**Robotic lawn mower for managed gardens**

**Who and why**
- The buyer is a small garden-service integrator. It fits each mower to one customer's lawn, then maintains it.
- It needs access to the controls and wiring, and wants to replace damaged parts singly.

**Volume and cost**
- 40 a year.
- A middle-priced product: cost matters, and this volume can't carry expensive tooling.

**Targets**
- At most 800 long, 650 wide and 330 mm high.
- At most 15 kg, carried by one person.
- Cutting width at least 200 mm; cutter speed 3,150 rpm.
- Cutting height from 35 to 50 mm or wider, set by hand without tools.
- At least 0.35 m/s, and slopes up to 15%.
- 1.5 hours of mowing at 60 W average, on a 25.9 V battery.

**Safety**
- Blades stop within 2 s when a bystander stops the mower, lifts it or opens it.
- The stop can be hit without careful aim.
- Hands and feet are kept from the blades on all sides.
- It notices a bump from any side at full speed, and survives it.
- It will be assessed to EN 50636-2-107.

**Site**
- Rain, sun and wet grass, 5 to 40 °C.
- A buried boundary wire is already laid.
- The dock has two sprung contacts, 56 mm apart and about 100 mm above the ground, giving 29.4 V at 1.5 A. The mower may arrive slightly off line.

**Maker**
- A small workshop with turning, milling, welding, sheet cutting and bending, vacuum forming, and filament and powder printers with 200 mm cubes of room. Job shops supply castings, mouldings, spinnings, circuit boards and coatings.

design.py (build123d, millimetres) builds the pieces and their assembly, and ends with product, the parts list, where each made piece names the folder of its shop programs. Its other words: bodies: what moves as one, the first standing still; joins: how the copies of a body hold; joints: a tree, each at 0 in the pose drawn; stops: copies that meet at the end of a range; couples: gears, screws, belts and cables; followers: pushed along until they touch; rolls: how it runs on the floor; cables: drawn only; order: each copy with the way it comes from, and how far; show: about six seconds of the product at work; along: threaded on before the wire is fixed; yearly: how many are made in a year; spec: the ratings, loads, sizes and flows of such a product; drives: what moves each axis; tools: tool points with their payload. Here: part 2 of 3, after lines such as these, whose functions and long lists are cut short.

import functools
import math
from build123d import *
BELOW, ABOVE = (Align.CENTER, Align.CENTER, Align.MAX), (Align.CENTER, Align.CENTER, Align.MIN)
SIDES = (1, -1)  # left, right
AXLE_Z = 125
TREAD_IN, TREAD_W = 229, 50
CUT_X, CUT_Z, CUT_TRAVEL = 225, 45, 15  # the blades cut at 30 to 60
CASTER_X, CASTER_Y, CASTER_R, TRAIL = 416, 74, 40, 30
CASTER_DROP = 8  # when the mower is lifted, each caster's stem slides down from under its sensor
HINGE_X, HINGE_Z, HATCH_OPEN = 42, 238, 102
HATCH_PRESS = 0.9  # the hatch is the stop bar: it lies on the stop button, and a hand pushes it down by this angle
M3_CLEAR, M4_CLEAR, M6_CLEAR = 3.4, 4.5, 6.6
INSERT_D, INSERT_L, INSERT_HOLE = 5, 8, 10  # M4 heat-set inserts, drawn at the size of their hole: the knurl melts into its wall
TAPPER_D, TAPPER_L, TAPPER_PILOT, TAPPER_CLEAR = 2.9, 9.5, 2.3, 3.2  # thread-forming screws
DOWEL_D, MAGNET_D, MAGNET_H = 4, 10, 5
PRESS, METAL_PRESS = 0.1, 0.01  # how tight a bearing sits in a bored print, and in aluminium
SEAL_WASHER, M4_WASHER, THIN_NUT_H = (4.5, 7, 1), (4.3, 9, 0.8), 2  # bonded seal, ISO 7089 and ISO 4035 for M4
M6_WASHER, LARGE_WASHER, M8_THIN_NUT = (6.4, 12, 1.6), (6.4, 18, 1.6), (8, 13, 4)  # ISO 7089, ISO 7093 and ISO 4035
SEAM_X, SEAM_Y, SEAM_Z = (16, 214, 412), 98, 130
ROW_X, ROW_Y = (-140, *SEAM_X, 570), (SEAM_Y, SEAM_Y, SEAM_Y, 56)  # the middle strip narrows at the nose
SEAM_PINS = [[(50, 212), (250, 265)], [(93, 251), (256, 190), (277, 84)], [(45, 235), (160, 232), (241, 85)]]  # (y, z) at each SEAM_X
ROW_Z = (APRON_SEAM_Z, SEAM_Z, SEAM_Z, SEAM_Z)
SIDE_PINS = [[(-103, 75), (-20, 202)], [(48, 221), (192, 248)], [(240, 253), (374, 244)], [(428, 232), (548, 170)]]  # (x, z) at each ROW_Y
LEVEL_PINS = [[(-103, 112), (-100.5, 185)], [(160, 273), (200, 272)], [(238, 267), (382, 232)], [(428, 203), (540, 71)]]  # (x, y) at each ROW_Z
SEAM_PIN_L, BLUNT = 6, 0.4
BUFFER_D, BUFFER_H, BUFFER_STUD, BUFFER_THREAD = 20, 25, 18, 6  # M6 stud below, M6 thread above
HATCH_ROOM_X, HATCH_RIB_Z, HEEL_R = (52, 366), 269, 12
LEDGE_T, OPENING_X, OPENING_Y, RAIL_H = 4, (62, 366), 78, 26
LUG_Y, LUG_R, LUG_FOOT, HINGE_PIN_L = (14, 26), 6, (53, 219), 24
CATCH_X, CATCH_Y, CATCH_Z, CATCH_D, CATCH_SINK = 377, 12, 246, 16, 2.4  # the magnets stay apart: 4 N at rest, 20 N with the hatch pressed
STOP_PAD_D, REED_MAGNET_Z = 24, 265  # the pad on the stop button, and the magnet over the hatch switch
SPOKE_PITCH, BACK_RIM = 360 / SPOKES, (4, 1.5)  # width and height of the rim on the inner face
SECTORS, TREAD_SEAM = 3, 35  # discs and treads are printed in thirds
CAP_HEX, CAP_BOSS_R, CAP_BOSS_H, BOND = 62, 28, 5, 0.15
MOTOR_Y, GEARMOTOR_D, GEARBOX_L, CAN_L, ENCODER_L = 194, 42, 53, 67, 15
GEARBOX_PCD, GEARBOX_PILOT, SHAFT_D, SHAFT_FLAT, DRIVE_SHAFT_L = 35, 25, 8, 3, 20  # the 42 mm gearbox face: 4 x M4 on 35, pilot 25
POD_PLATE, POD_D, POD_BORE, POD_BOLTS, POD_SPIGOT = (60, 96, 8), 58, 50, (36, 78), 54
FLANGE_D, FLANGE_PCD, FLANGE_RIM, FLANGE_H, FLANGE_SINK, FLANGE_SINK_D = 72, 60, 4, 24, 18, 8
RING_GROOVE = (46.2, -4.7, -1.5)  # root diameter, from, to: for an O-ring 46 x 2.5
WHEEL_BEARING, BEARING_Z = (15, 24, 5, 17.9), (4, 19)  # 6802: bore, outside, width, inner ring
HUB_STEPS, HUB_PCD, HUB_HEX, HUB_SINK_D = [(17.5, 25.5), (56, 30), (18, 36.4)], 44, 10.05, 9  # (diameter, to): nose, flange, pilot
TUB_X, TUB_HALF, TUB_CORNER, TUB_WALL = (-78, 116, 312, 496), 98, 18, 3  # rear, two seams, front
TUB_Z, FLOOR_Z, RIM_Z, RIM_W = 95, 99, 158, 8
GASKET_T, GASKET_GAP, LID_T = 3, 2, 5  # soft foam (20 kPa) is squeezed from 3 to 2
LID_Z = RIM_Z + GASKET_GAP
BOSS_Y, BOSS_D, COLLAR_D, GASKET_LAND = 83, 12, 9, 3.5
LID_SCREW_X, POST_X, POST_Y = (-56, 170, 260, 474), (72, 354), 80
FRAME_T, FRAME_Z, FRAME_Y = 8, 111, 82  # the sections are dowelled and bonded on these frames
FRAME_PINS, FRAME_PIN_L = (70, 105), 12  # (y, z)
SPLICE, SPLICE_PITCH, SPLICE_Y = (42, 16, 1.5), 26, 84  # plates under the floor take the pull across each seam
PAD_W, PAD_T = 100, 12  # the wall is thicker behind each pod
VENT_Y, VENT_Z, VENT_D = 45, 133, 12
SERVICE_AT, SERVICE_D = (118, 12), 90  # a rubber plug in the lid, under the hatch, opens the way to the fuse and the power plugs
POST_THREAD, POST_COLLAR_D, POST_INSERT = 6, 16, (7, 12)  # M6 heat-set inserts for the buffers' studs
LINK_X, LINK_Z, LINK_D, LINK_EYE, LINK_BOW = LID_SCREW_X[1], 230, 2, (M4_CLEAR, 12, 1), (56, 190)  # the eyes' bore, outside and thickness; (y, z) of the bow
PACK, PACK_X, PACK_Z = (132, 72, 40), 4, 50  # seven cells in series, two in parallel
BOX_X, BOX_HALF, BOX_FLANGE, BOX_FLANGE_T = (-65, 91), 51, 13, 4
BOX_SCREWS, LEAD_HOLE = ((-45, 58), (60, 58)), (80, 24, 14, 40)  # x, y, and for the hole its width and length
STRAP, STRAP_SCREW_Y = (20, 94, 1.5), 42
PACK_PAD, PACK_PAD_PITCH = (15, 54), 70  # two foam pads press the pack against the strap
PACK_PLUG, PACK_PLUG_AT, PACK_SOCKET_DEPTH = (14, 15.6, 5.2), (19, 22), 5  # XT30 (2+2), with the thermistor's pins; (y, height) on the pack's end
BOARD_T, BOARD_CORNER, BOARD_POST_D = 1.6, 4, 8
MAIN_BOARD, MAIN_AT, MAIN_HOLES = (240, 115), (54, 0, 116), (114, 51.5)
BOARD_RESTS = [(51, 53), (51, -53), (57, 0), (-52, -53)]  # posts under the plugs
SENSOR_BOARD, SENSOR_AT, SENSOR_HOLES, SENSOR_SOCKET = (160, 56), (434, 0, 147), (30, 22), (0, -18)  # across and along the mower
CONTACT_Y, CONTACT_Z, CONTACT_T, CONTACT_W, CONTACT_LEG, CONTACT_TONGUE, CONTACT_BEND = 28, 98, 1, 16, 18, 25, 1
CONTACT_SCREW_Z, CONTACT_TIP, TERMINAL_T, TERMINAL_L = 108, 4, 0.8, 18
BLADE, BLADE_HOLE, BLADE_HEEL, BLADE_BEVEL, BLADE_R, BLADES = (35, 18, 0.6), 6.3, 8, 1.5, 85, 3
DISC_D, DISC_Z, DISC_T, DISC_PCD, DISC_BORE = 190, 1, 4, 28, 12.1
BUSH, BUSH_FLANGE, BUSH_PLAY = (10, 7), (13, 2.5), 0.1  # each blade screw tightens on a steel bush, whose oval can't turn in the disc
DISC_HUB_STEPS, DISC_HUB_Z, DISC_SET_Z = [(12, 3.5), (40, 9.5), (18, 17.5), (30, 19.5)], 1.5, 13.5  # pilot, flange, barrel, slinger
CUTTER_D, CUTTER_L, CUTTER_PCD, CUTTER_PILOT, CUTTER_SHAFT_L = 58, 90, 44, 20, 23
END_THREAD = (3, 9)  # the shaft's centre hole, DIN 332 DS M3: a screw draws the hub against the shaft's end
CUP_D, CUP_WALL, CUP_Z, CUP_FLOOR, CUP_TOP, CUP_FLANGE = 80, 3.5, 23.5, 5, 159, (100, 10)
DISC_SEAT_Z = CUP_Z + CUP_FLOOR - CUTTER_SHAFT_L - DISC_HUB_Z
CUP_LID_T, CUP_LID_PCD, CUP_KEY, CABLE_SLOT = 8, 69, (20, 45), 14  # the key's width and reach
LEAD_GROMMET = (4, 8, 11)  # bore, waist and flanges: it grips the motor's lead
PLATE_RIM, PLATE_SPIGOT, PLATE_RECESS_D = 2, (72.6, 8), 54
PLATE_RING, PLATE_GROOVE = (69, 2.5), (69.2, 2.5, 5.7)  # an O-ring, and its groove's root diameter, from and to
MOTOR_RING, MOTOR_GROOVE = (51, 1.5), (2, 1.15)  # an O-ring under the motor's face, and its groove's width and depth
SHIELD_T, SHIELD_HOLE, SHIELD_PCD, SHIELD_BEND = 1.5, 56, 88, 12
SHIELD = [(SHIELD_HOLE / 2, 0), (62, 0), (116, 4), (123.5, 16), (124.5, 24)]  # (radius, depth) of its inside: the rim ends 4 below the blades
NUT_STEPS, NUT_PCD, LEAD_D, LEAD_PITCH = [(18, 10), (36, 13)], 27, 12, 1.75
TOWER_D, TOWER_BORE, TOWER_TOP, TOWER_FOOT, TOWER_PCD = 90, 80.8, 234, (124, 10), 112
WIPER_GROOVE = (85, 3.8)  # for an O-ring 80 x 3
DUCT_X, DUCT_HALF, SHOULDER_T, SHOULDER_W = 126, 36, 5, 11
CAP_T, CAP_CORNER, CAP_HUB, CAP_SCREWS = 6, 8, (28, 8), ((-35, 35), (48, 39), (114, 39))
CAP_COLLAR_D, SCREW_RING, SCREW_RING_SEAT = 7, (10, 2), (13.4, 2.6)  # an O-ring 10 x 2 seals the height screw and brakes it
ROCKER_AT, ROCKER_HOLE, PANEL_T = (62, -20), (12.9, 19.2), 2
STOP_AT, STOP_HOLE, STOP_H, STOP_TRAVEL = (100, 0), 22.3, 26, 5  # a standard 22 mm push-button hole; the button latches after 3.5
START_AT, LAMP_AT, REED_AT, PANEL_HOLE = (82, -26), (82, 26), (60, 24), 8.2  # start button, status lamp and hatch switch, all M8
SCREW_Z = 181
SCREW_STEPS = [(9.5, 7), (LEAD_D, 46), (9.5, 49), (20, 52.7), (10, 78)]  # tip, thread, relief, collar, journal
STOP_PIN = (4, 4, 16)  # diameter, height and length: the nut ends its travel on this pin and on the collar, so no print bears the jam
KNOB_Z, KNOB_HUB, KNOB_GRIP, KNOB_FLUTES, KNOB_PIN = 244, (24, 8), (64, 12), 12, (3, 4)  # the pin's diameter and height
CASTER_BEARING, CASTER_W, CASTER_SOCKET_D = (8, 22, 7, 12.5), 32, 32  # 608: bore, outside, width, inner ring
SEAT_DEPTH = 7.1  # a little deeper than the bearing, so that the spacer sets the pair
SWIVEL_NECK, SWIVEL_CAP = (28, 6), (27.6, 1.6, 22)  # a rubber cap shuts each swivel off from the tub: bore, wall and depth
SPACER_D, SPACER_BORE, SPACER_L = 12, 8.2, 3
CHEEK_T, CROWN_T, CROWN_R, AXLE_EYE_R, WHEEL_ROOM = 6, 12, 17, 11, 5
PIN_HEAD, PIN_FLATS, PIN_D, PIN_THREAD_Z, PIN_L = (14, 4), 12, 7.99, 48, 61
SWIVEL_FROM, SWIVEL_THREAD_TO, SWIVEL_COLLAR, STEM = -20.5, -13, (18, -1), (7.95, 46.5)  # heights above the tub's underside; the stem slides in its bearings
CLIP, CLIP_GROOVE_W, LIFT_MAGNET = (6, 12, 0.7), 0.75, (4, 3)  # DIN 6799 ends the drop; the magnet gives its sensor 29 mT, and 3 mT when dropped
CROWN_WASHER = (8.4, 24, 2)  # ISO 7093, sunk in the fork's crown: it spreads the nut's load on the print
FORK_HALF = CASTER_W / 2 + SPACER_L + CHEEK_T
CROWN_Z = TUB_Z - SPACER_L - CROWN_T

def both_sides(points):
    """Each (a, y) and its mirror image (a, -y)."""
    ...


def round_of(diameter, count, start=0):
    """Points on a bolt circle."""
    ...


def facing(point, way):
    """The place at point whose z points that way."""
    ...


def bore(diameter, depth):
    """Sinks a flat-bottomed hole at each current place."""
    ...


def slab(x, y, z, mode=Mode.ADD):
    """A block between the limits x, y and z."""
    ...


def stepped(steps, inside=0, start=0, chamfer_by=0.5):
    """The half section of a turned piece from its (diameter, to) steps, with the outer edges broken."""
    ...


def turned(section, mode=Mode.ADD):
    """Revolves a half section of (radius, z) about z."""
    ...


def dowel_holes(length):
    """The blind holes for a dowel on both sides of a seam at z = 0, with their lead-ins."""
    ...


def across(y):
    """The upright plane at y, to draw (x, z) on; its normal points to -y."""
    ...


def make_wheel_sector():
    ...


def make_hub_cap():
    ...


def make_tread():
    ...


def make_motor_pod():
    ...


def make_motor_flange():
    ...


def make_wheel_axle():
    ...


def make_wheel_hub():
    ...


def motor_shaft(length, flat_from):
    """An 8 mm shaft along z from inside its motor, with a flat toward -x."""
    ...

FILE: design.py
def make_gearmotor():
    r, back = GEARMOTOR_D / 2, -GEARBOX_L - CAN_L
    with BuildPart() as part:
        turned([(0, back - ENCODER_L), (r - 2, back - ENCODER_L), (r, back - ENCODER_L + 2), (r, back), (r - 0.7, back), (r - 0.7, -GEARBOX_L), (r, -GEARBOX_L),
                (r, -0.5), (r - 0.5, 0), (GEARBOX_PILOT / 2 - 0.02, 0), (GEARBOX_PILOT / 2 - 0.02, 2), (0, 2)])
        with Locations((0, 0, 2)):
            bore(SHAFT_D + 0.05, 17.05)
        with Locations(*round_of(GEARBOX_PCD, 4, 45)):
            bore(4, 8)
    return part.part


def make_gearmotor_shaft():
    return motor_shaft(DRIVE_SHAFT_L, 6)


# ================================================================ tub
def tub_outline(inset=0):
    with BuildSketch() as outline:
        with Locations(((TUB_X[0] + TUB_X[-1]) / 2, 0)):
            RectangleRounded(TUB_X[-1] - TUB_X[0] - 2 * inset, 2 * (TUB_HALF - inset), TUB_CORNER - inset)
    return outline.sketch


def box_outline(inset=0):
    with BuildSketch() as outline:
        with Locations((sum(BOX_X) / 2, 0)):
            RectangleRounded(BOX_X[1] - BOX_X[0] - 2 * inset, 2 * (BOX_HALF - inset), 5 - inset)
    return outline.sketch


def tower_outline(more=0):
    """The outline of the tower's cap, about the cutter's axis."""
    with BuildSketch() as outline:
        with Locations(((DUCT_X - TOWER_D / 2) / 2, 0)):
            RectangleRounded(DUCT_X + TOWER_D / 2 + 2 * more, TOWER_D + 2 * more, CAP_CORNER + more)
    return outline.sketch


def level(sketch, z, x=0):
    return Pos(x, 0, z) * sketch


def floor_bosses(points):
    """Blind bosses on the floor, for inserts from below."""
    with Locations(*(facing((x, y, TUB_Z), (0, 0, -1)) for x, y in points)):
        Cylinder(BOSS_D / 2, INSERT_HOLE + 2, align=BELOW)
        bore(INSERT_D, INSERT_HOLE)


@functools.cache
def whole_tub():
    with BuildPart() as tub:
        extrude(level(tub_outline(), TUB_Z), RIM_Z - TUB_Z)
        # the room narrows under the rim, on a slope that prints without support
        rooms = ((TUB_WALL, FLOOR_Z), (TUB_WALL, RIM_Z - 9), (RIM_W, RIM_Z - 3), (RIM_W, RIM_Z))
        loft([level(tub_outline(inset), z) for inset, z in rooms], ruled=True, mode=Mode.SUBTRACT)
        for x in TUB_X[1:3]:
            with BuildSketch(Plane.YZ.offset(x)):
                with Locations((0, FLOOR_Z)):
                    Rectangle(2 * (TUB_HALF - 1), RIM_Z - FLOOR_Z, align=(Align.CENTER, Align.MIN))
                with Locations((0, FRAME_Z)):
                    RectangleRounded(2 * FRAME_Y, 80, 8, align=(Align.CENTER, Align.MIN), mode=Mode.SUBTRACT)
            extrude(amount=FRAME_T, both=True)
        # bosses for the lid, each with a collar that limits the gasket's squeeze
        for points, collar, (insert, length) in ((LID_SCREWS, COLLAR_D, (INSERT_D, INSERT_L)), (POSTS, POST_COLLAR_D, POST_INSERT)):
            half = collar / 2 + GASKET_LAND
            for x, y in points:
                out = math.copysign(1, y)
                with BuildSketch(Plane.YZ.offset(x)):
                    Polygon((y - out * half, RIM_Z), (y - out * half, RIM_Z - 12), (out * (TUB_HALF - 2), RIM_Z - 32), (out * (TUB_HALF - 2), RIM_Z), align=None)
                extrude(amount=half, both=True)
            with Locations(*((x, y, LID_Z) for x, y in points)):
                Cylinder(collar / 2, GASKET_GAP, align=BELOW)
                bore(insert, length + 2)
        with Locations(*(facing((x, y, z), (1, 0, 0)) for x in TUB_X[1:3] for z, y in both_sides([FRAME_PINS[::-1]]))):
            add(dowel_holes(FRAME_PIN_L), mode=Mode.SUBTRACT)
        floor_bosses(SPLICE_SCREWS)
    return tub.part


def tub_section(k):
    slab(TUB_X[k:k + 2], (-110, 110), (0, 200))
    add(whole_tub(), mode=Mode.INTERSECT)


def board_posts(xs):
    with Locations(*((x, y, MAIN_AT[2]) for x, y in MAIN_SCREWS if xs[0] < x < xs[1])):
        Cylinder(BOARD_POST_D / 2, MAIN_AT[2] - FLOOR_Z, align=BELOW)
        bore(TAPPER_PILOT, TAPPER_L)


def make_tub_rear():
    with BuildPart() as part:
        tub_section(0)
        for side in SIDES:
            slab((-PAD_W / 2, PAD_W / 2), (side * (TUB_HALF - PAD_T), side * (TUB_HALF - 1)), (FLOOR_Z, RIM_Z))
            with Locations(DRIVE[side] * Pos(0, 0, TUB_HALF)):
                Cylinder(POD_SPIGOT / 2, 1.5, align=ABOVE)
                Cylinder(POD_BORE / 2 - 1, 2 * PAD_T, mode=Mode.SUBTRACT)
                with GridLocations(*POD_BOLTS, 2, 2):
                    bore(INSERT_D, INSERT_HOLE)
        floor_bosses(both_sides(BOX_SCREWS))
        board_posts(TUB_X[0:2])
        with Locations(MAIN_AT), Locations(*BOARD_RESTS):
            Cylinder(BOARD_POST_D / 2, MAIN_AT[2] - FLOOR_Z, align=BELOW)
        with BuildSketch(Plane.XY.offset(TUB_Z)):
            with Locations(LEAD_HOLE[:2]):
                SlotOverall(LEAD_HOLE[3], LEAD_HOLE[2], rotation=90)
        extrude(amount=FLOOR_Z - TUB_Z, mode=Mode.SUBTRACT)
        with Locations(facing((TUB_X[0], VENT_Y, VENT_Z), (-1, 0, 0))):
            bore(VENT_D + 0.3, TUB_WALL)
    return part.part


def make_tub_middle():
    with BuildPart() as part:
        tub_section(1)
        board_posts(TUB_X[1:3])
        with Locations((CUT_X, 0, FLOOR_Z)):
            Cylinder(TOWER_FOOT[0] / 2 + 3, 2, align=ABOVE)  # the ring that centres the tower
            Cylinder(TOWER_FOOT[0] / 2 + 0.2, 2, align=ABOVE, mode=Mode.SUBTRACT)
            bore(TOWER_BORE + 0.4, FLOOR_Z - TUB_Z)
            with Locations(*round_of(TOWER_PCD, 4, 45)):
                bore(M4_CLEAR, FLOOR_Z - TUB_Z)
    return part.part


def bearing_seats():
    """Two 608 seats with lead-ins, CASTER_W apart over their outer faces, about z = 0; they are bored to size after printing."""
    r, half, width = (CASTER_BEARING[1] - PRESS) / 2, CASTER_W / 2, SEAT_DEPTH
    end = [(r + 0.6, half), (r, half - 0.6), (r, half - width), (r - 1.5, half - width)]
    with BuildPart() as seats:
        turned([(0, -half), *((a, -z) for a, z in end), *end[::-1], (0, half)])
    return seats.part


def make_tub_front():
    with BuildPart() as part:
        tub_section(2)
        for x, y in both_sides([(CASTER_X, CASTER_Y)]):
            slab((x - 2, x + 2), (0, math.copysign(TUB_HALF - 1, y)), (FLOOR_Z, FLOOR_Z + 14))
            with BuildSketch(across(y)):
                Polygon((x - 50, FLOOR_Z), (x + 50, FLOOR_Z), (x + 12, FLOOR_Z + 22), (x - 12, FLOOR_Z + 22), align=None)
            extrude(amount=2, both=True)
            with Locations((x, y, TUB_Z + CASTER_W / 2)):
                Cylinder(SWIVEL_NECK[0] / 2, CASTER_W)
                with Locations((0, 0, -SWIVEL_NECK[1] / 2)):
                    Cylinder(CASTER_SOCKET_D / 2, CASTER_W - SWIVEL_NECK[1])
                add(bearing_seats(), mode=Mode.SUBTRACT)
        with Locations(*((x, y, SENSOR_AT[2]) for x, y in SENSOR_SCREWS)):
            Cone(BOSS_D / 2, BOARD_POST_D / 2, SENSOR_AT[2] - FLOOR_Z, align=BELOW)
            bore(TAPPER_PILOT, TAPPER_L)
        # each charging contact lies between two ribs
        for side in SIDES:
            y = side * CONTACT_Y
            slab((TUB_X[-1], TUB_X[-1] + 2), (y - CONTACT_W / 2 - 3, y + CONTACT_W / 2 + 3), (TUB_Z, CONTACT_Z + CONTACT_LEG))
            slab((TUB_X[-1], TUB_X[-1] + 2), (y - CONTACT_W / 2 - 0.2, y + CONTACT_W / 2 + 0.2), (TUB_Z, CONTACT_Z + CONTACT_LEG), Mode.SUBTRACT)
            with Locations(facing((TUB_X[-1], y, CONTACT_SCREW_Z), (1, 0, 0))):
                bore(M4_CLEAR, TUB_WALL)
    return part.part


def lid_shape():
    with BuildSketch() as shape:
        add(tub_outline())
        add(level(tower_outline(2), 0, CUT_X), mode=Mode.SUBTRACT)
        for points, hole in ((LID_SCREWS, M4_CLEAR), (POSTS, M6_CLEAR), ([SERVICE_AT], SERVICE_D)):
            with Locations(*points):
                Circle(hole / 2, mode=Mode.SUBTRACT)
    return shape.sketch


def make_lid():
    with BuildPart() as part:
        extrude(lid_shape(), LID_T)
    return part.part


def make_lid_gasket():
    with BuildPart() as part:
        with BuildSketch():
            add(tub_outline())
            add(tub_outline(RIM_W), mode=Mode.SUBTRACT)
            for points, collar in ((LID_SCREWS, COLLAR_D), (POSTS, POST_COLLAR_D)):
                with Locations(*points):
                    Rectangle(collar + 2 * GASKET_LAND, collar + 2 * GASKET_LAND)
                    Circle(collar / 2 + 0.1, mode=Mode.SUBTRACT)
        extrude(amount=GASKET_T)
    return part.part


def make_tower_gasket():
    with BuildPart() as part:
        with BuildSketch():
            add(tower_outline(SHOULDER_W))
            add(tower_outline(0.5), mode=Mode.SUBTRACT)
        extrude(amount=GASKET_T)
    return part.part


def make_splice_plate():
    with BuildPart() as part:
        with BuildSketch():
            RectangleRounded(*SPLICE[:2], 3)
            with GridLocations(SPLICE_PITCH, 0, 2, 1):
                Circle(M4_CLEAR / 2, mode=Mode.SUBTRACT)
        extrude(amount=SPLICE[2])
    return part.part


def make_service_plug():
    """z = 0 is the lid's underside."""
    r, top = SERVICE_D / 2, LID_T + 2.5
    with BuildPart() as part:
        turned([(r - 2, -3), (r - 0.5, -3), (r + 1, -0.5), (r + 1, 0), (r, 0), (r, LID_T), (r + 5, LID_T), (r + 4, top), (0, top), (0, top - 2), (r - 2, top - 2)])
    return part.part


def make_shell_link():
    """The left link, about x = 0; turned half round, it is the right one."""
    seat, off, end = LID_Z + LID_T, LINK_D / 2 + 0.2, LINK_EYE[1] / 2 - 1.6
    rope = Edge.make_spline([Vector(0, BOSS_Y - end, seat + off), Vector(0, *LINK_BOW), Vector(0, OPENING_Y - off, LINK_Z - end)],
                            tangents=[Vector(0, -1, 0), Vector(0, 0, 1)])
    with BuildPart() as part:
        with BuildSketch(Plane(rope @ 0, z_dir=(0, -1, 0))):
            Circle(LINK_D / 2)
        sweep(path=rope)
        with Locations(facing((0, BOSS_Y, seat), (0, 0, 1)), facing((0, OPENING_Y, LINK_Z), (0, -1, 0))):
            add(make_ring(*LINK_EYE))
    return part.part


def make_shell_buffer():
    r, stud = BUFFER_D / 2, POST_THREAD / 2
    with BuildPart() as part:
        turned([(0, -BUFFER_STUD), (stud - 0.6, -BUFFER_STUD), (stud, 0.6 - BUFFER_STUD), (stud, 0), (r, 0), (r, BUFFER_H), (0, BUFFER_H)])
        with Locations((0, 0, BUFFER_H)):
            bore(POST_THREAD, BUFFER_THREAD)
    return part.part


# ================================================================ battery, boards, contacts and buttons
def make_battery_box():
    top, floor = TUB_Z - GASKET_GAP, PACK_Z - GASKET_GAP
    with BuildPart() as part:
        extrude(level(box_outline(), floor - TUB_WALL), top - floor + TUB_WALL)
        rim = ((0, top - BOX_FLANGE_T - BOX_FLANGE), (-BOX_FLANGE, top - BOX_FLANGE_T), (-BOX_FLANGE, top))
        loft([level(box_outline(inset), z) for inset, z in rim], ruled=True)
        extrude(level(box_outline(TUB_WALL), floor), top - floor, mode=Mode.SUBTRACT)
        # ribs and the strap's posts locate the pack
        for side in SIDES:
            beside = (side * (PACK[1] / 2 + 0.4), side * (BOX_HALF - 1))
            for x, width, z in ((PACK_X - 48, 3, PACK_Z + 20), (PACK_X, 12, PACK_Z + PACK[2]), (PACK_X + 48, 3, PACK_Z + 20)):
                slab((x - width / 2, x + width / 2), beside, (floor, z))
            slab((PACK_X + PACK[0] / 2 + 0.4, BOX_X[1] - 1), (side * 28, side * 31), (floor, PACK_Z + 12))
            with Locations((PACK_X, side * STRAP_SCREW_Y, PACK_Z + PACK[2])):
                bore(TAPPER_PILOT, TAPPER_L)
        with Locations(*((x, y, TUB_Z) for x, y in both_sides(BOX_SCREWS))):
            Cylinder(COLLAR_D / 2 - 0.5, GASKET_GAP, align=BELOW)
            bore(M4_CLEAR, 20)
            with Locations((0, 0, -GASKET_GAP - BOX_FLANGE_T - 2)):
                bore(9, 20)
    return part.part


def make_battery_gasket():
    with BuildPart() as part:
        with BuildSketch():
            add(box_outline(-BOX_FLANGE))
            add(box_outline(TUB_WALL), mode=Mode.SUBTRACT)
            with Locations(*both_sides(BOX_SCREWS)):
                Circle(COLLAR_D / 2 - 0.4, mode=Mode.SUBTRACT)
        extrude(amount=GASKET_T)
    return part.part


def make_battery():
    with BuildPart() as part:
        Box(PACK[0] - 0.4, *PACK[1:], align=ABOVE)
        fillet(part.edges().filter_by(Axis.X), 8)
        with Locations((PACK[0] / 2, *PACK_PLUG_AT)):
            Box(2 * PACK_SOCKET_DEPTH, *(size - 2 * METAL_PRESS for size in PACK_PLUG[1:]), mode=Mode.SUBTRACT)
    return part.part


def make_battery_plug():
    """An angled plug; x = 0 is its nose, and the lead leaves upward."""
    with BuildPart() as part:
        Box(*PACK_PLUG, align=(Align.MIN, Align.CENTER, Align.CENTER))
        slab((PACK_PLUG[0] - 6, PACK_PLUG[0]), (-PACK_PLUG[1] / 2, PACK_PLUG[1] / 2), (0, 8))
    return part.part


def make_battery_pad():
    with BuildPart() as part:
        with BuildSketch():
            RectangleRounded(*PACK_PAD, 2)
        extrude(amount=GASKET_T)
    return part.part


def make_battery_strap():
    with BuildPart() as part:
        with BuildSketch():
            RectangleRounded(*STRAP[:2], 3)
            with GridLocations(0, 2 * STRAP_SCREW_Y, 1, 2):
                Circle(TAPPER_CLEAR / 2, mode=Mode.SUBTRACT)
        extrude(amount=STRAP[2])
    return part.part


def make_main_board():
    with BuildPart() as part:
        with BuildSketch():
            RectangleRounded(*MAIN_BOARD, BOARD_CORNER)
            with GridLocations(MAIN_HOLES[0], 2 * MAIN_HOLES[1], 3, 2):
                Circle(TAPPER_CLEAR / 2, mode=Mode.SUBTRACT)
        extrude(amount=BOARD_T)
    return part.part


def make_sensor_board():
    with BuildPart() as part:
        with BuildSketch():
            RectangleRounded(*SENSOR_BOARD, BOARD_CORNER)
            with GridLocations(2 * SENSOR_HOLES[0], 2 * SENSOR_HOLES[1], 2, 2):
                Circle(TAPPER_CLEAR / 2, mode=Mode.SUBTRACT)
        extrude(amount=BOARD_T)
    return part.part


def make_charging_contact():
    t = CONTACT_T
    with BuildPart() as part:
        with BuildSketch(Plane.XZ) as section:
            Polygon((0, 0), (CONTACT_TONGUE, 0), (CONTACT_TONGUE, t), (t, t), (t, CONTACT_LEG), (0, CONTACT_LEG), align=None)
            fillet(section.vertices().sort_by_distance((t, t, 0))[0], CONTACT_BEND)
            fillet(section.vertices().sort_by_distance((0, 0, 0))[0], CONTACT_BEND + t)
        extrude(amount=CONTACT_W / 2, both=True)
        fillet(part.edges().filter_by(Axis.Z).group_by(Axis.X)[-1], CONTACT_TIP)
        with Locations(facing((t, 0, CONTACT_SCREW_Z - CONTACT_Z), (1, 0, 0))):
            bore(M4_CLEAR, t)
    return part.part


def make_ring_terminal():
    """Its crimp barrel points along y."""
    with BuildPart() as part:
        Cylinder(4, TERMINAL_T, align=ABOVE)
        slab((-2, 2), (0, TERMINAL_L / 2 + 1), (0, TERMINAL_T))
        with Locations(facing((0, TERMINAL_L, TERMINAL_T + 1), (0, 1, 0))):
            Cylinder(2.2, TERMINAL_L / 2, align=BELOW)
        Hole(M4_WASHER[0] / 2)
    return part.part


def make_vent():
    with BuildPart() as part:
        turned([(0, -9), (VENT_D / 2, -9), (VENT_D / 2, 0), (8.5, 0), (8.5, 5), (7, 7), (0, 7)])
    return part.part


def make_stop_button():
    with BuildPart() as part:
        turned([(0, -34), (9, -34), (9, -14), (11, -14), (11, 0), (14.5, 0), (14.5, 6), (8.1, 7), (8.1, -STOP_TRAVEL), (0, -STOP_TRAVEL)])
    return part.part


def make_stop_head():
    with BuildPart() as part:
        turned([(0, 0), (8, 0), (8, 14), (20, 16), (20, 21), (14, 25), (8, STOP_H), (0, STOP_H)])
    return part.part


def make_stop_nut():
    with BuildPart() as part:
        turned(stepped([(28, 5)], inside=22))
    return part.part


def make_main_switch():
    with BuildPart() as part:
        Box(21, 15, 2, align=ABOVE)
        Box(19, 12.7, 11, align=BELOW)
        with Locations((0, 0, -11)), GridLocations(7, 0, 2, 1):
            Box(0.8, 4.8, 6.1, align=BELOW)
        with BuildSketch(Plane.XZ):
            Polygon((-8.3, 2), (8.3, 2), (8.3, 5.1), (0, 3.1), (-8.3, 3.1), align=None)
        extrude(amount=5, both=True)
    return part.part


def make_panel_fitting():
    """The start button, or the status lamp."""
    with BuildPart() as part:
        turned([(0, -13), (3.3, -13), (3.3, -9), (4, -9), (4, 0), (6, 0), (6, 1.5), (3, 2), (3, 4.5), (0, 5)])
        with Locations((0, 0, -13)), GridLocations(3.5, 0, 2, 1):
            Box(0.6, 2, 4, align=BELOW)
    return part.part


def make_thin_nut(thread, flats, height):
    with BuildPart() as part:
        with BuildSketch():
            RegularPolygon(flats / 2, 6, major_radius=False)
            Circle(thread / 2, mode=Mode.SUBTRACT)
        extrude(amount=height)
    return part.part


# ================================================================ cutting unit
def make_tower():
    duct_z, top = RIM_Z - SHOULDER_T, TOWER_TOP - GASKET_GAP
    with BuildPart() as part:
        turned([(0, FLOOR_Z), (TOWER_FOOT[0] / 2 - 0.5, FLOOR_Z), (TOWER_FOOT[0] / 2, FLOOR_Z + 0.5), (TOWER_FOOT[0] / 2, FLOOR_Z + TOWER_FOOT[1]),
                (TOWER_D / 2 + 5, FLOOR_Z + TOWER_FOOT[1]), (TOWER_D / 2 - 0.5, FLOOR_Z + TOWER_FOOT[1] + 6), (TOWER_D / 2 - 0.5, top), (0, top)])
        # the shoulder that the lid seals on, the cable duct and the bosses for the cap
        extrude(level(tower_outline(SHOULDER_W), duct_z), SHOULDER_T)
        with BuildSketch(Plane.XY.offset(duct_z)):
            Rectangle(DUCT_X, 2 * DUCT_HALF, align=(Align.MIN, Align.CENTER))
            with Locations(*both_sides(CAP_SCREWS)):
                Circle(5.5)
        extrude(amount=top - duct_z)
        slab((TOWER_D / 2 + 1, DUCT_X - 3), (3 - DUCT_HALF, DUCT_HALF - 3), (duct_z, top), Mode.SUBTRACT)
        turned([(0, FLOOR_Z), (WIPER_GROOVE[0] / 2, FLOOR_Z), (WIPER_GROOVE[0] / 2, FLOOR_Z + WIPER_GROOVE[1]), (TOWER_BORE / 2, FLOOR_Z + WIPER_GROOVE[1]),
                (TOWER_BORE / 2, top - 1), (TOWER_BORE / 2 + 1, top), (0, top)], Mode.SUBTRACT)
        # the key's slot ends below the lowest cut; the cable's goes on further down
        for width, z in ((CUP_KEY[0] + 0.8, CUT_Z + CUP_TOP - CUT_TRAVEL - 2), (CABLE_SLOT, RIM_Z)):
            slab((0, TOWER_D / 2 + 2), (-width / 2, width / 2), (z, top), Mode.SUBTRACT)
        # collars limit the squeeze of the cap's gasket
        with Locations(*((x, y, TOWER_TOP) for x, y in both_sides(CAP_SCREWS))):
            Cylinder(CAP_COLLAR_D / 2, GASKET_GAP, align=BELOW)
            bore(TAPPER_PILOT, TAPPER_L)
        with Locations(*(facing((x, y, FLOOR_Z), (0, 0, -1)) for x, y in round_of(TOWER_PCD, 4, 45))):
            bore(INSERT_D, INSERT_HOLE - 1)
    return part.part


def make_cap_gasket():
    with BuildPart() as part:
        with BuildSketch():
            add(tower_outline())
            Circle(TOWER_BORE / 2 + 1, mode=Mode.SUBTRACT)
            Rectangle(DUCT_X - 3, 2 * (DUCT_HALF - 3), align=(Align.MIN, Align.CENTER), mode=Mode.SUBTRACT)
            with Locations(*both_sides(CAP_SCREWS)):
                Circle(CAP_COLLAR_D / 2 + 0.1, mode=Mode.SUBTRACT)
        extrude(amount=GASKET_T)
    return part.part


def make_tower_cap():
    with BuildPart() as part:
        extrude(tower_outline(), CAP_T)
        Cylinder(CAP_HUB[0] / 2, CAP_HUB[1], align=ABOVE)
        Hole(SCREW_STEPS[-1][0] / 2 + 0.15)
        with Locations((0, 0, CAP_HUB[1])):
            bore(*SCREW_RING_SEAT)
        with Locations(*((x, y, CAP_T) for x, y in both_sides(CAP_SCREWS))):
            CounterBoreHole(TAPPER_CLEAR / 2, 3.2, CAP_T - 3)
        # a thin panel for the main switch, whose bezel is bedded in sealant against rain
        with Locations((*ROCKER_AT, CAP_T)):
            Box(ROCKER_HOLE[0] + 4, ROCKER_HOLE[1] + 4, CAP_T - PANEL_T, align=BELOW, mode=Mode.SUBTRACT)
            Box(*ROCKER_HOLE, CAP_T, align=BELOW, mode=Mode.SUBTRACT)
        for points, hole in (([STOP_AT], STOP_HOLE), ([START_AT, LAMP_AT, REED_AT], PANEL_HOLE)):
            with Locations(*points):
                Hole(hole / 2)
    return part.part


def make_cup():
    r, flange = CUP_D / 2, CUP_FLANGE[0] / 2
    with BuildPart() as part:
        turned([(r - CUP_WALL + 0.8, CUP_Z), (flange, CUP_Z), (flange, CUP_Z + CUP_FLANGE[1]), (r, CUP_Z + CUP_FLANGE[1]), (r, CUP_TOP - 2), (r - 1, CUP_TOP),
                (r - CUP_WALL, CUP_TOP), (r - CUP_WALL, CUP_Z + 1.5)])
        # bosses for the lid, which grow out of the wall on a slope
        with BuildPart(mode=Mode.PRIVATE) as boss:
            for x, radius, z in ((r - CUP_WALL / 2, 1, CUP_TOP - 28), (CUP_LID_PCD / 2, 4, CUP_TOP - 14), (CUP_LID_PCD / 2, 4, CUP_TOP)):
                with BuildSketch(Plane.XY.offset(z)), Locations((x, 0)):
                    Circle(radius)
            loft(ruled=True)
        with PolarLocations(0, 3, 60):
            add(boss.part)
        with Locations(*((x, y, CUP_TOP) for x, y in round_of(CUP_LID_PCD, 3, 60))):
            bore(TAPPER_PILOT, TAPPER_L)
        with BuildSketch(Plane.YZ):
            with Locations((0, CUP_TOP)):
                SlotOverall(LEAD_GROMMET[1] + LEAD_GROMMET[2], LEAD_GROMMET[1], rotation=90)
        extrude(amount=r, mode=Mode.SUBTRACT)
        with Locations(facing((0, 0, CUP_Z), (0, 0, -1))), Locations(*round_of(SHIELD_PCD, 4)):
            bore(INSERT_D, INSERT_HOLE - 1)
    return part.part


def motor_plate_section():
    """The outside, the motor's side and the disc's side; z = 0 is the cup's underside."""
    rim, spigot, top = CUP_FLANGE[0] / 2, PLATE_SPIGOT[0] / 2, PLATE_SPIGOT[1]
    root, low, high = PLATE_GROOVE[0] / 2, *PLATE_GROOVE[1:]
    recess, pilot = CUTTER_D / 2 + 0.3, CUTTER_PILOT / 2 + 0.05
    outside = [(spigot - 0.5, top), (spigot, top - 0.5), (spigot, high), (root, high), (root, low), (spigot, low), (spigot, 0), (rim, 0), (rim, 0.5 - PLATE_RIM), (rim - 0.5, -PLATE_RIM)]
    above = [(recess + 0.5, top), (recess, top - 0.5), (recess, CUP_FLOOR), (pilot + 0.5, CUP_FLOOR), (pilot, CUP_FLOOR - 0.5), (pilot, 0)]
    return outside, above, [(PLATE_RECESS_D / 2, -PLATE_RIM), (PLATE_RECESS_D / 2, 0)]


def make_motor_plate():
    outside, above, below = motor_plate_section()
    middle, (width, depth) = sum(MOTOR_RING) / 2, MOTOR_GROOVE
    with BuildPart() as part:
        turned(outside + below + above[::-1])
        with BuildSketch(Plane.XY.offset(CUP_FLOOR)):
            Circle(middle + width / 2)
            Circle(middle - width / 2, mode=Mode.SUBTRACT)
        extrude(amount=-depth, mode=Mode.SUBTRACT)
        with Locations(*round_of(CUTTER_PCD, 4, 45), *round_of(SHIELD_PCD, 4)):
            Hole(M4_CLEAR / 2)
    return part.part


def make_lead_grommet():
    inside, waist, flange = (d / 2 for d in LEAD_GROMMET)
    half = CUP_WALL / 2 + 0.2
    with BuildPart() as part:
        turned([(inside, -half - 1.5), (flange, -half - 1.5), (flange, -half), (waist, -half), (waist, half), (flange, half), (flange, half + 1.5), (inside, half + 1.5)])
    return part.part


def make_cup_lid():
    with BuildPart() as part:
        with BuildSketch():
            Circle(CUP_D / 2)
            Rectangle(*CUP_KEY[::-1], align=(Align.MIN, Align.CENTER))
            Circle(NUT_STEPS[0][0] / 2 + 0.15, mode=Mode.SUBTRACT)
        extrude(amount=CUP_LID_T)
        with Locations((0, 0, CUP_LID_T)):
            with Locations(*round_of(CUP_LID_PCD, 3, 60)):
                CounterBoreHole(TAPPER_CLEAR / 2, 3.2, CUP_LID_T - 3)
            with Locations(*round_of(NUT_PCD, 3)):
                Hole(TAPPER_PILOT / 2)
    return part.part


def make_height_nut():
    with BuildPart() as part:
        turned(stepped(NUT_STEPS, inside=LEAD_D))  # M12
        with Locations(*round_of(NUT_PCD, 3)):
            Hole(TAPPER_CLEAR / 2)
    return part.part


def make_height_screw():
    with BuildPart() as part:
        turned(stepped(SCREW_STEPS))  # M12
        for pin, z in ((KNOB_PIN[0], KNOB_Z + KNOB_PIN[1] - SCREW_Z), STOP_PIN[:2]):
            with Locations(facing((0, 0, z), (1, 0, 0))):
                Hole(pin / 2)
    return part.part


def make_height_knob():
    top = KNOB_HUB[1] + KNOB_GRIP[1]
    with BuildPart() as part:
        turned(stepped([KNOB_HUB, (KNOB_GRIP[0], top)], chamfer_by=1))
        with PolarLocations(KNOB_GRIP[0] / 2 + 2.5, KNOB_FLUTES, 15):
            Hole(5.5)
        with Locations(facing((0, 0, 0), (0, 0, -1))):
            bore(SCREW_STEPS[-1][0] + 0.2, SCREW_Z + SCREW_STEPS[-1][1] + 1 - KNOB_Z)
        with Locations(facing((0, 0, KNOB_PIN[1]), (1, 0, 0))):
            Hole(KNOB_PIN[0] / 2 + 0.1)
    return part.part

def make_cutting_motor():
    r = CUTTER_D / 2
    with BuildPart() as part:
        turned([(0, -CUTTER_L), (r - 3, -CUTTER_L), (r, 3 - CUTTER_L), (r, 12 - CUTTER_L), (r - 0.5, 12 - CUTTER_L), (r - 0.5, -10), (r, -10), (r, -1), (r - 1, 0),
                (CUTTER_PILOT / 2, 0), (CUTTER_PILOT / 2, 3), (0, 3)])
        with Locations((0, 0, 3)):
            bore(SHAFT_D + 0.05, 18.05)
        with Locations(*round_of(CUTTER_PCD, 4, 45)):
            bore(4, 9)
    return part.part


def make_cutting_motor_shaft():
    with BuildPart() as part:
        add(motor_shaft(CUTTER_SHAFT_L, 8))
        with Locations((0, 0, CUTTER_SHAFT_L)):
            bore(*END_THREAD)
    return part.part


def make_disc_hub():
    with BuildPart() as part:
        turned(stepped(DISC_HUB_STEPS, inside=M3_CLEAR))
        r, top = SHAFT_D / 2, DISC_HUB_STEPS[-1][1]
        turned([(0, DISC_SEAT_Z), (r, DISC_SEAT_Z), (r, top - 0.4), (r + 0.4, top), (0, top)], Mode.SUBTRACT)
        with Locations((0, 0, DISC_HUB_STEPS[1][1])), Locations(*round_of(DISC_PCD, 3)):
            bore(4, DISC_HUB_STEPS[1][1])  # M4
        with Locations(facing((0, 0, DISC_SET_Z), (1, 0, 0))):
            bore(4, 20)  # M4, for the set screw on the shaft's flat
    return part.part


def make_cutting_disc():
    with BuildPart() as part:
        with BuildSketch():
            Circle(DISC_D / 2)
            Circle(DISC_BORE / 2, mode=Mode.SUBTRACT)
            with Locations(*round_of(DISC_PCD, 3)):
                Circle(M4_CLEAR / 2, mode=Mode.SUBTRACT)
            with PolarLocations(BLADE_R, BLADES):
                SlotOverall(BUSH[0] + BUSH_PLAY, BUSH[1] + BUSH_PLAY, rotation=90, mode=Mode.SUBTRACT)
        extrude(amount=DISC_T)
    return part.part


def make_blade_bush():
    with BuildPart() as part:
        with BuildSketch():
            SlotOverall(*BUSH, rotation=90)
        extrude(amount=DISC_T)
        turned(stepped([(BUSH_FLANGE[0], DISC_T + BUSH_FLANGE[1])], start=DISC_T, chamfer_by=0.3))
        Hole(2)  # M4
    return part.part


def make_blade():
    length, width, t = BLADE
    with BuildPart() as part:
        with BuildSketch(Plane.YZ.offset(-BLADE_HEEL)):
            Polygon((-width / 2, 0), (width / 2, 0), (width / 2 - BLADE_BEVEL, t), (BLADE_BEVEL - width / 2, t), align=None)
        extrude(amount=length)
        Hole(BLADE_HOLE / 2)
    return part.part


def make_blade_screw():
    with BuildPart() as part:
        turned([(0, -7), (1.5, -7), (2, -6.5), (2, 0), (3, 0), (3, DISC_Z), (5, DISC_Z), (5, DISC_Z + 1), (3, DISC_Z + 2.5), (0, DISC_Z + 2.5)])
        socket(2.5, DISC_Z + 2.5, 1.8)
    return part.part


def shield_inside():
    with BuildLine() as inside:
        FilletPolyline(*SHIELD, radius=SHIELD_BEND)
    return inside.wire()


def make_shield():
    with BuildPart() as part:
        with BuildSketch(Plane.XZ):
            with BuildLine():
                add(shield_inside())
                offset(amount=SHIELD_T, side=Side.RIGHT)
            make_face()
        revolve()
        with Locations(*round_of(SHIELD_PCD, 4)):
            Hole(M4_CLEAR / 2)
    return part.part


# ================================================================ casters
def make_caster_fork():
    with BuildPart() as part:
        with BuildSketch(Plane.XZ):
            Polygon((-TRAIL - AXLE_EYE_R, CASTER_R), (-TRAIL + AXLE_EYE_R, CASTER_R), (CROWN_R, CROWN_Z), (CROWN_R, CROWN_Z + CROWN_T), (-CROWN_R - 5, CROWN_Z + CROWN_T), align=None)
            with Locations((-TRAIL, CASTER_R)):
                Circle(AXLE_EYE_R + 0.5)
        extrude(amount=FORK_HALF, both=True)
        inside = FORK_HALF - CHEEK_T
        slab((-60, 60), (-inside, inside), (0, CROWN_Z), Mode.SUBTRACT)
        with Locations(facing((-TRAIL, 0, CASTER_R), (0, 1, 0))):
            Cylinder(CASTER_R + WHEEL_ROOM, 2 * inside, mode=Mode.SUBTRACT)
            Hole(SPACER_BORE / 2, 2 * FORK_HALF)
        with Locations((0, 0, CROWN_Z + CROWN_T)):
            bore(SPACER_BORE, CROWN_T)
        with Locations(facing((0, 0, CROWN_Z), (0, 0, -1))):
            bore(CROWN_WASHER[1] + 0.6, CROWN_WASHER[2])
    return part.part


def make_caster_wheel():
    half, hub, rim = CASTER_W / 2, CASTER_SOCKET_D / 2, CASTER_R - 6
    with BuildPart() as part:
        with BuildSketch(Plane.XZ):
            with BuildLine():
                Polyline((CASTER_R - 4, half), (rim - 1, half), (rim - 8, half - 8), (hub + 7, half - 8), (hub, half), (0, half), (0, -half), (hub, -half),
                         (hub + 7, 8 - half), (rim - 8, 8 - half), (rim - 1, -half), (CASTER_R - 4, -half))
                ThreePointArc((CASTER_R - 4, -half), (CASTER_R, 0), (CASTER_R - 4, half))
            make_face()
        revolve()
        add(bearing_seats(), mode=Mode.SUBTRACT)
    return part.part


def caster_pin_steps():
    """Head, shank and M8 thread; z = 0 is under the head."""
    return [(PIN_HEAD[0], 0), (PIN_D, PIN_L)]


def make_caster_pin():
    with BuildPart() as part:
        turned(stepped(caster_pin_steps(), start=-PIN_HEAD[1]))
        for side in SIDES:
            slab((side * PIN_FLATS / 2, side * PIN_HEAD[0]), (-10, 10), (-PIN_HEAD[1], 0), Mode.SUBTRACT)
    return part.part


def swivel_pin_steps():
    """M8 end, the collar that the fork is clamped to, the step that bears on the inner ring, and the stem; z = 0 is the tub's underside."""
    return [(PIN_D, -SPACER_L), SWIVEL_COLLAR, (SPACER_D, 0), STEM]


def make_swivel_pin():
    with BuildPart() as part:
        turned(stepped(swivel_pin_steps(), start=SWIVEL_FROM, chamfer_by=0.4))
        with Locations((0, 0, CASTER_W + CASTER_DROP)):
            add(make_ring(CLIP[0], CLIP[1], CLIP_GROOVE_W), mode=Mode.SUBTRACT)
        with Locations((0, 0, STEM[1])):
            bore(LIFT_MAGNET[0] + 0.1, LIFT_MAGNET[1])
    return part.part


def make_swivel_cap():
    inside, wall, depth = SWIVEL_CAP
    with BuildPart() as part:
        Cylinder(inside / 2 + wall, depth + wall, align=ABOVE)
        fillet(part.edges().sort_by(Axis.Z)[-1], wall)
        Cylinder(inside / 2, depth, align=ABOVE, mode=Mode.SUBTRACT)
    return part.part


def spacer(length):
    with BuildPart() as part:
        turned(stepped([(SPACER_D, length)], inside=SPACER_BORE, chamfer_by=0.3))
    return part.part


def make_short_spacer():
    return spacer(SPACER_L)


def make_long_spacer():
    return spacer(CASTER_W - 2 * CASTER_BEARING[2])


# ================================================================ standard parts
def socket(flats, top, depth):
    with BuildSketch(Plane.XY.offset(top)) as key:
        RegularPolygon(flats / 2, 6, major_radius=False)
    extrude(key.sketch, -depth, mode=Mode.SUBTRACT)


def make_cap_screw(length, thread=4, head=7, key=3):
    """ISO 4762."""
    r = thread / 2
    with BuildPart() as part:
        turned([(0, -length), (r - 0.45, -length), (r, 0.5 - length), (r, 0), (head / 2, 0), (head / 2, thread - 0.4), (head / 2 - 0.35, thread), (0, thread)])
        socket(key, thread, 0.55 * thread)
    return part.part


def make_button_screw(length, thread=4, key=2.5):
    """ISO 7380."""
    r = thread / 2
    with BuildPart() as part:
        turned([(0, -length), (r - 0.45, -length), (r, 0.5 - length), (r, 0), (1.9 * r, 0), (1.9 * r, 0.18 * r), (1.6 * r, 0.65 * r), (0.8 * r, 1.1 * r), (0, 1.1 * r)])
        socket(key, 1.1 * r, 0.65 * r)
    return part.part


def make_countersunk_screw(length):
    """ISO 10642 M4."""
    with BuildPart() as part:
        turned([(0, -length), (1.55, -length), (2, 0.5 - length), (2, 2 - HUB_SINK_D / 2), (HUB_SINK_D / 2, 0), (0, 0)])
        socket(2.5, 0, 1.5)
    return part.part


def make_hex_bolt(length):
    """ISO 4017 M6."""
    with BuildPart() as part:
        turned([(0, -length), (2.4, -length), (3, 0.6 - length), (3, 0), (5, 0), (6, 0.6), (6, 3.4), (5, 4), (0, 4)])
        with BuildSketch():
            Circle(7)
            RegularPolygon(5, 6, major_radius=False, mode=Mode.SUBTRACT)
        extrude(amount=4, mode=Mode.SUBTRACT)
    return part.part


def make_e_clip():
    """DIN 6799, open toward +x."""
    with BuildPart() as part:
        add(make_ring(*CLIP))
        slab((0, CLIP[1]), (-2.6, 2.6), (0, CLIP[2]), Mode.SUBTRACT)
    return part.part


def make_set_screw(thread, length):
    """ISO 4026."""
    with BuildPart() as part:
        turned([(0, -length), (0.38 * thread, -length), (thread / 2, 0.12 * thread - length), (thread / 2, 0), (0, 0)])
        socket(thread / 2, 0, thread / 2)
    return part.part


def make_tapping_screw():
    with BuildPart() as part:
        turned([(0, -TAPPER_L), (0.3, -TAPPER_L), (TAPPER_D / 2, 2.3 - TAPPER_L), (TAPPER_D / 2, 0), (2.75, 0), (2.75, 1.4), (1.8, 2.4), (0, 2.4)])
        with Locations((0, 0, 2.4)):
            for turn in (0, 90):
                Box(2.8, 0.6, 1.3, rotation=(0, 0, turn), align=BELOW, mode=Mode.SUBTRACT)
    return part.part


def make_lock_nut(thread, flats, hexagon, height):
    """ISO 10511."""
    with BuildPart() as part:
        with BuildSketch():
            RegularPolygon(flats / 2, 6, major_radius=False)
        extrude(amount=hexagon)
        with Locations((0, 0, hexagon)):
            Cone(0.47 * flats, 0.4 * flats, height - hexagon, align=ABOVE)
        Hole(thread / 2)
    return part.part


def make_ring(inside, outside, height):
    """A washer, a spring pin, or one ring of a ball bearing."""
    with BuildPart() as part:
        Cylinder(outside / 2, height, align=ABOVE)
        Hole(inside / 2)
    return part.part


def make_insert(thread, outside, length):
    with BuildPart() as part:
        Cylinder(outside / 2, length, align=BELOW)
        Hole(thread / 2)
    return part.part


def make_pin(diameter, length):
    """An ISO 2338 dowel, a disc magnet, or the reed switch's barrel."""
    with BuildPart() as part:
        turned(stepped([(diameter, length)], chamfer_by=0.3))
    return part.part


def make_o_ring(inside, cord):
    with BuildPart() as part:
        Torus((inside + cord) / 2, cord / 2)
    return part.part


# ================================================================ places
UP, DOWN, AHEAD, BACK = (0, 0, 1), (0, 0, -1), (1, 0, 0), (-1, 0, 0)
FLIP = Rot(180, 0, 0)
DRIVE = {side: Plane((0, 0, AXLE_Z), x_dir=UP, z_dir=(0, side, 0)).location for side in SIDES}
CUTTER, TOWER = Pos(CUT_X, 0, CUT_Z), Pos(CUT_X, 0, 0)
LID_SCREWS, POSTS = both_sides([(x, BOSS_Y) for x in LID_SCREW_X]), both_sides([(x, POST_Y) for x in POST_X])
SPLICES = both_sides([(x, SPLICE_Y) for x in TUB_X[1:3]])
SPLICE_SCREWS = [(x + way * SPLICE_PITCH / 2, y) for x, y in SPLICES for way in SIDES]
SENSOR_SCREWS = both_sides([(SENSOR_AT[0] + way * SENSOR_HOLES[1], SENSOR_HOLES[0]) for way in SIDES])
MAIN_SCREWS = both_sides([(MAIN_AT[0] + k * MAIN_HOLES[0], MAIN_HOLES[1]) for k in (-1, 0, 1)])
HATCH_PINS = both_sides([(HATCH_RIB_Z + 6, 30)])  # (z, y)
TERMINAL_X = TUB_X[-1] - TUB_WALL - M4_WASHER[2] - THIN_NUT_H  # each charge lead's terminal is clamped here, between two nuts
LEAD_Z = CUP_TOP - LEAD_GROMMET[2] / 2
# The dowels of the shell's left half, row by row: in the cross seams, the lengthwise seams and the level seams.
CROSS_DOWELS = [[(x, y, z) for y, z in pins] for x, pins in zip(SEAM_X, SEAM_PINS)]
SIDE_DOWELS = [[(x, y, z) for x, z in pins] for y, pins in zip(ROW_Y, SIDE_PINS)]
LEVEL_DOWELS = [[(x, y, z) for x, y in pins] for z, pins in zip(ROW_Z, LEVEL_PINS)]
SHELL_DOWELS = ((CROSS_DOWELS, AHEAD), (SIDE_DOWELS, (0, 1, 0)), (LEVEL_DOWELS, UP))
RELEASED = Pos(HINGE_X, 0, HINGE_Z) * Rot(0, -HATCH_PRESS, 0) * Pos(-HINGE_X, 0, -HINGE_Z)  # from the pressed hatch to the one at rest
HATCH_MAGNETS = [*(RELEASED * facing((CATCH_X, side * CATCH_Y, CATCH_Z), DOWN) for side in SIDES), facing((CUT_X + REED_AT[0], REED_AT[1], REED_MAGNET_Z), DOWN)]


def on_drives(y, points=((0, 0),), turn=Location()):
    """Places on the left drive, then on the right, at y from the middle."""
    return [DRIVE[side] * Pos(a, b, y) * turn for side in SIDES for a, b in points]


def on_cutter(z, points=((0, 0),), turn=Location()):
    return [CUTTER * Pos(x, y, z) * turn for x, y in points]


def on_casters(*places):
    """Places on the left caster, then on the right."""
    return [Pos(CASTER_X, side * CASTER_Y, 0) * place for side in SIDES for place in places]


def on_contacts(x, way):
    """Places on the screw of the left charging contact, then of the right."""
    return [Plane((x, side * CONTACT_Y, CONTACT_SCREW_Z), x_dir=UP, z_dir=way).location for side in SIDES]


def on_caster_axle(y):
    return facing((-TRAIL, y, CASTER_R), (0, 1, 0))


def on_seams(dowels, way):
    """Places for the dowels of one kind of seam, each on the left, then on the right."""
    return [facing((x, side * y, z), way) * Pos(0, 0, -SEAM_PIN_L / 2) for row in dowels for x, y, z in row for side in SIDES]


if __name__ == "__main__":
    cap_12, cap_16, button_10, button_12 = make_cap_screw(12), make_cap_screw(16), make_button_screw(10), make_button_screw(12)
    insert, tapper, magnet, seam_pin = make_insert(4, INSERT_D, INSERT_L), make_tapping_screw(), make_pin(MAGNET_D, MAGNET_H), make_pin(DOWEL_D, SEAM_PIN_L)
    m4_nut, m8_nut, thin_nut = make_lock_nut(4, 7, 3.2, 5), make_lock_nut(8, 13, 6.8, 9.2), make_thin_nut(4, 7, THIN_NUT_H)
    seal_washer, washer, terminal, post_insert = make_ring(*SEAL_WASHER), make_ring(*M4_WASHER), make_ring_terminal(), make_insert(POST_THREAD, *POST_INSERT)
    swivel_cap, swivel_pin, clip, lift_magnet, m8_thin_nut = make_swivel_cap(), make_swivel_pin(), make_e_clip(), make_pin(*LIFT_MAGNET), make_thin_nut(*M8_THIN_NUT)
    buffer, shell_washer, shell_screw, splice, pack_pad = make_shell_buffer(), make_ring(*M6_WASHER), make_cap_screw(12, POST_THREAD, 10, 5), make_splice_plate(), make_battery_pad()
    wheel_axle, wheel_washer, wheel_bolt, sunk_12 = make_wheel_axle(), make_ring(*LARGE_WASHER), make_hex_bolt(12), make_countersunk_screw(12)
    sector, hub_cap, tread, wheel_hub, crown_washer = make_wheel_sector(), make_hub_cap(), make_tread(), make_wheel_hub(), make_ring(*CROWN_WASHER)
    pod, flange, gearmotor, drive_shaft = make_motor_pod(), make_motor_flange(), make_gearmotor(), make_gearmotor_shaft()
    wheel_outer, wheel_inner = make_ring(WHEEL_BEARING[3] + 0.2, *WHEEL_BEARING[1:3]), make_ring(WHEEL_BEARING[0], WHEEL_BEARING[3], WHEEL_BEARING[2])
    caster_outer, caster_inner = make_ring(CASTER_BEARING[3] + 0.2, *CASTER_BEARING[1:3]), make_ring(CASTER_BEARING[0], CASTER_BEARING[3], CASTER_BEARING[2])
    fork, caster_wheel, caster_pin, short_spacer, long_spacer = make_caster_fork(), make_caster_wheel(), make_caster_pin(), make_short_spacer(), make_long_spacer()
    contact, blade, blade_screw, blade_bush = make_charging_contact(), make_blade(), make_blade_screw(), make_blade_bush()
    flange_ring, frame_pin, hinge_pin, shell_link = make_o_ring(46, 2.5), make_pin(DOWEL_D, FRAME_PIN_L), make_pin(DOWEL_D, HINGE_PIN_L), make_shell_link()

    pod_bolts = [(a * POD_BOLTS[0] / 2, b * POD_BOLTS[1] / 2) for a in SIDES for b in SIDES]
    thirds = [Rot(0, 0, k * 360 / SECTORS) for k in range(SECTORS)]
    half, race = CASTER_W / 2, CASTER_BEARING[2]
    swivel_races, axle_races = on_casters(Pos(0, 0, TUB_Z), Pos(0, 0, TUB_Z + CASTER_W - race)), on_casters(on_caster_axle(-half), on_caster_axle(half - race))
    wheel_races = [place * Pos(0, 0, z) for place in on_drives(MOTOR_Y) for z in BEARING_Z]
    blade_places = [CUTTER * Rot(0, 0, k * 360 / BLADES) * Pos(BLADE_R, 0, 0) for k in range(BLADES)]
    nut_z = CUP_TOP + CUP_LID_T - NUT_STEPS[0][1]

    assembly = Compound(children=[
        make_tub_rear(),  # Tub rear-1
        make_tub_middle(),  # Tub middle-1
        make_tub_front(),  # Tub front-1
        *[facing((x - FRAME_PIN_L / 2, side * FRAME_PINS[0], FRAME_PINS[1]), AHEAD) * frame_pin for x in TUB_X[1:3] for side in SIDES],  # Tub dowel
        *[facing((x, y, TUB_Z), DOWN) * insert for x, y in SPLICE_SCREWS],  # Frame insert
        *[Pos(x, y, TUB_Z - SPLICE[2]) * splice for x, y in SPLICES],  # Splice plate
        *[facing((x, y, TUB_Z - SPLICE[2]), DOWN) * button_10 for x, y in SPLICE_SCREWS],  # Frame screw
        *[Pos(x, y, LID_Z) * insert for x, y in LID_SCREWS],  # Lid insert
        *[Pos(x, y, LID_Z) * post_insert for x, y in POSTS],  # Post insert
        Pos(0, 0, RIM_Z) * make_lid_gasket(),  # Lid gasket-1
        Pos(CUT_X, 0, RIM_Z) * make_tower_gasket(),  # Tower gasket-1
        Pos(0, 0, LID_Z) * make_lid(),  # Lid-1
        *[Pos(x, y, LID_Z + LID_T + LINK_EYE[2] * (x == LINK_X)) * button_12 for x, y in LID_SCREWS],  # Lid screw
        Pos(*SERVICE_AT, LID_Z) * make_service_plug(),  # Service plug-1
        *[Pos(x, y, LID_Z + LID_T) * buffer for x, y in POSTS],  # Shell buffer

        *[place * insert for place in on_drives(TUB_HALF, pod_bolts)],  # Pod insert
        *[place * pod for place in on_drives(TUB_HALF)],  # Motor pod
        *[place * cap_16 for place in on_drives(TUB_HALF + POD_PLATE[2], pod_bolts)],  # Pod screw, nylon patch
        *[place * insert for place in on_drives(MOTOR_Y, round_of(FLANGE_PCD, 4))],  # Flange insert
        *[place * flange for place in on_drives(MOTOR_Y)],  # Motor flange
        *[place * flange_ring for place in on_drives(MOTOR_Y + sum(RING_GROOVE[1:]) / 2)],  # Flange O-ring
        *[place * cap_12 for place in on_drives(MOTOR_Y + FLANGE_RIM, round_of(FLANGE_PCD, 4))],  # Flange screw, nylon patch
        *[place * gearmotor for place in on_drives(MOTOR_Y)],  # Gearmotor
        *[place * drive_shaft for place in on_drives(MOTOR_Y)],  # Gearmotor shaft
        *[place * seal_washer for place in on_drives(MOTOR_Y + FLANGE_H - FLANGE_SINK, round_of(GEARBOX_PCD, 4, 45))],  # Gearmotor seal washer
        *[place * cap_12 for place in on_drives(MOTOR_Y + FLANGE_H - FLANGE_SINK + SEAL_WASHER[2], round_of(GEARBOX_PCD, 4, 45))],  # Gearmotor screw, thread lock
        *[place * wheel_outer for place in wheel_races],  # Wheel bearing outer
        *[place * wheel_inner for place in wheel_races],  # Wheel bearing inner
        *[place * wheel_axle for place in on_drives(MOTOR_Y)],  # Wheel axle

        *[place * wheel_hub for place in on_drives(MOTOR_Y)],  # Wheel hub
        *[place * wheel_washer for place in on_drives(MOTOR_Y + HUB_STEPS[-1][1])],  # Wheel washer
        *[place * wheel_bolt for place in on_drives(MOTOR_Y + HUB_STEPS[-1][1] + LARGE_WASHER[2])],  # Wheel bolt, nylon patch
        *[place * hub_cap for place in on_drives(TREAD_IN)],  # Hub cap
        *[place * insert for place in on_drives(TREAD_IN - CAP_BOSS_H, round_of(HUB_PCD, 4, 45), FLIP)],  # Wheel insert
        *[place * sunk_12 for place in on_drives(MOTOR_Y + HUB_STEPS[0][1], round_of(HUB_PCD, 4, 45), FLIP)],  # Wheel screw, nylon patch
        *[place * third * Rot(0, 0, SPOKE_PITCH / 2) * sector for place in on_drives(TREAD_IN) for third in thirds],  # Wheel sector
        *[place * third * tread for place in on_drives(TREAD_IN) for third in thirds],  # Tread

        *[place * caster_outer for place in swivel_races],  # Swivel bearing outer
        *[place * caster_inner for place in swivel_races],  # Swivel bearing inner
        *[place * caster_outer for place in axle_races],  # Caster bearing outer
        *[place * caster_inner for place in axle_races],  # Caster bearing inner
        *[place * fork for place in on_casters(Location())],  # Caster fork
        *[place * caster_wheel for place in on_casters(on_caster_axle(0))],  # Caster wheel
        *[place * caster_pin for place in on_casters(on_caster_axle(-FORK_HALF))],  # Caster pin
        *[place * m8_nut for place in on_casters(on_caster_axle(FORK_HALF))],  # Caster nut
        *[place * long_spacer for place in on_casters(Pos(0, 0, TUB_Z + race), on_caster_axle(race - half))],  # Long spacer
        *[place * short_spacer for place in on_casters(on_caster_axle(-half - SPACER_L), on_caster_axle(half))],  # Short spacer
        *[place * swivel_pin for place in on_casters(Pos(0, 0, TUB_Z))],  # Swivel pin
        *[place * crown_washer for place in on_casters(Pos(0, 0, CROWN_Z))],  # Swivel washer
        *[place * m8_thin_nut for place in on_casters(Pos(0, 0, CROWN_Z - M8_THIN_NUT[2]))],  # Swivel nut, thread lock
        *[place * clip for place in on_casters(Pos(0, 0, TUB_Z + CASTER_W + CASTER_DROP))],  # Swivel clip
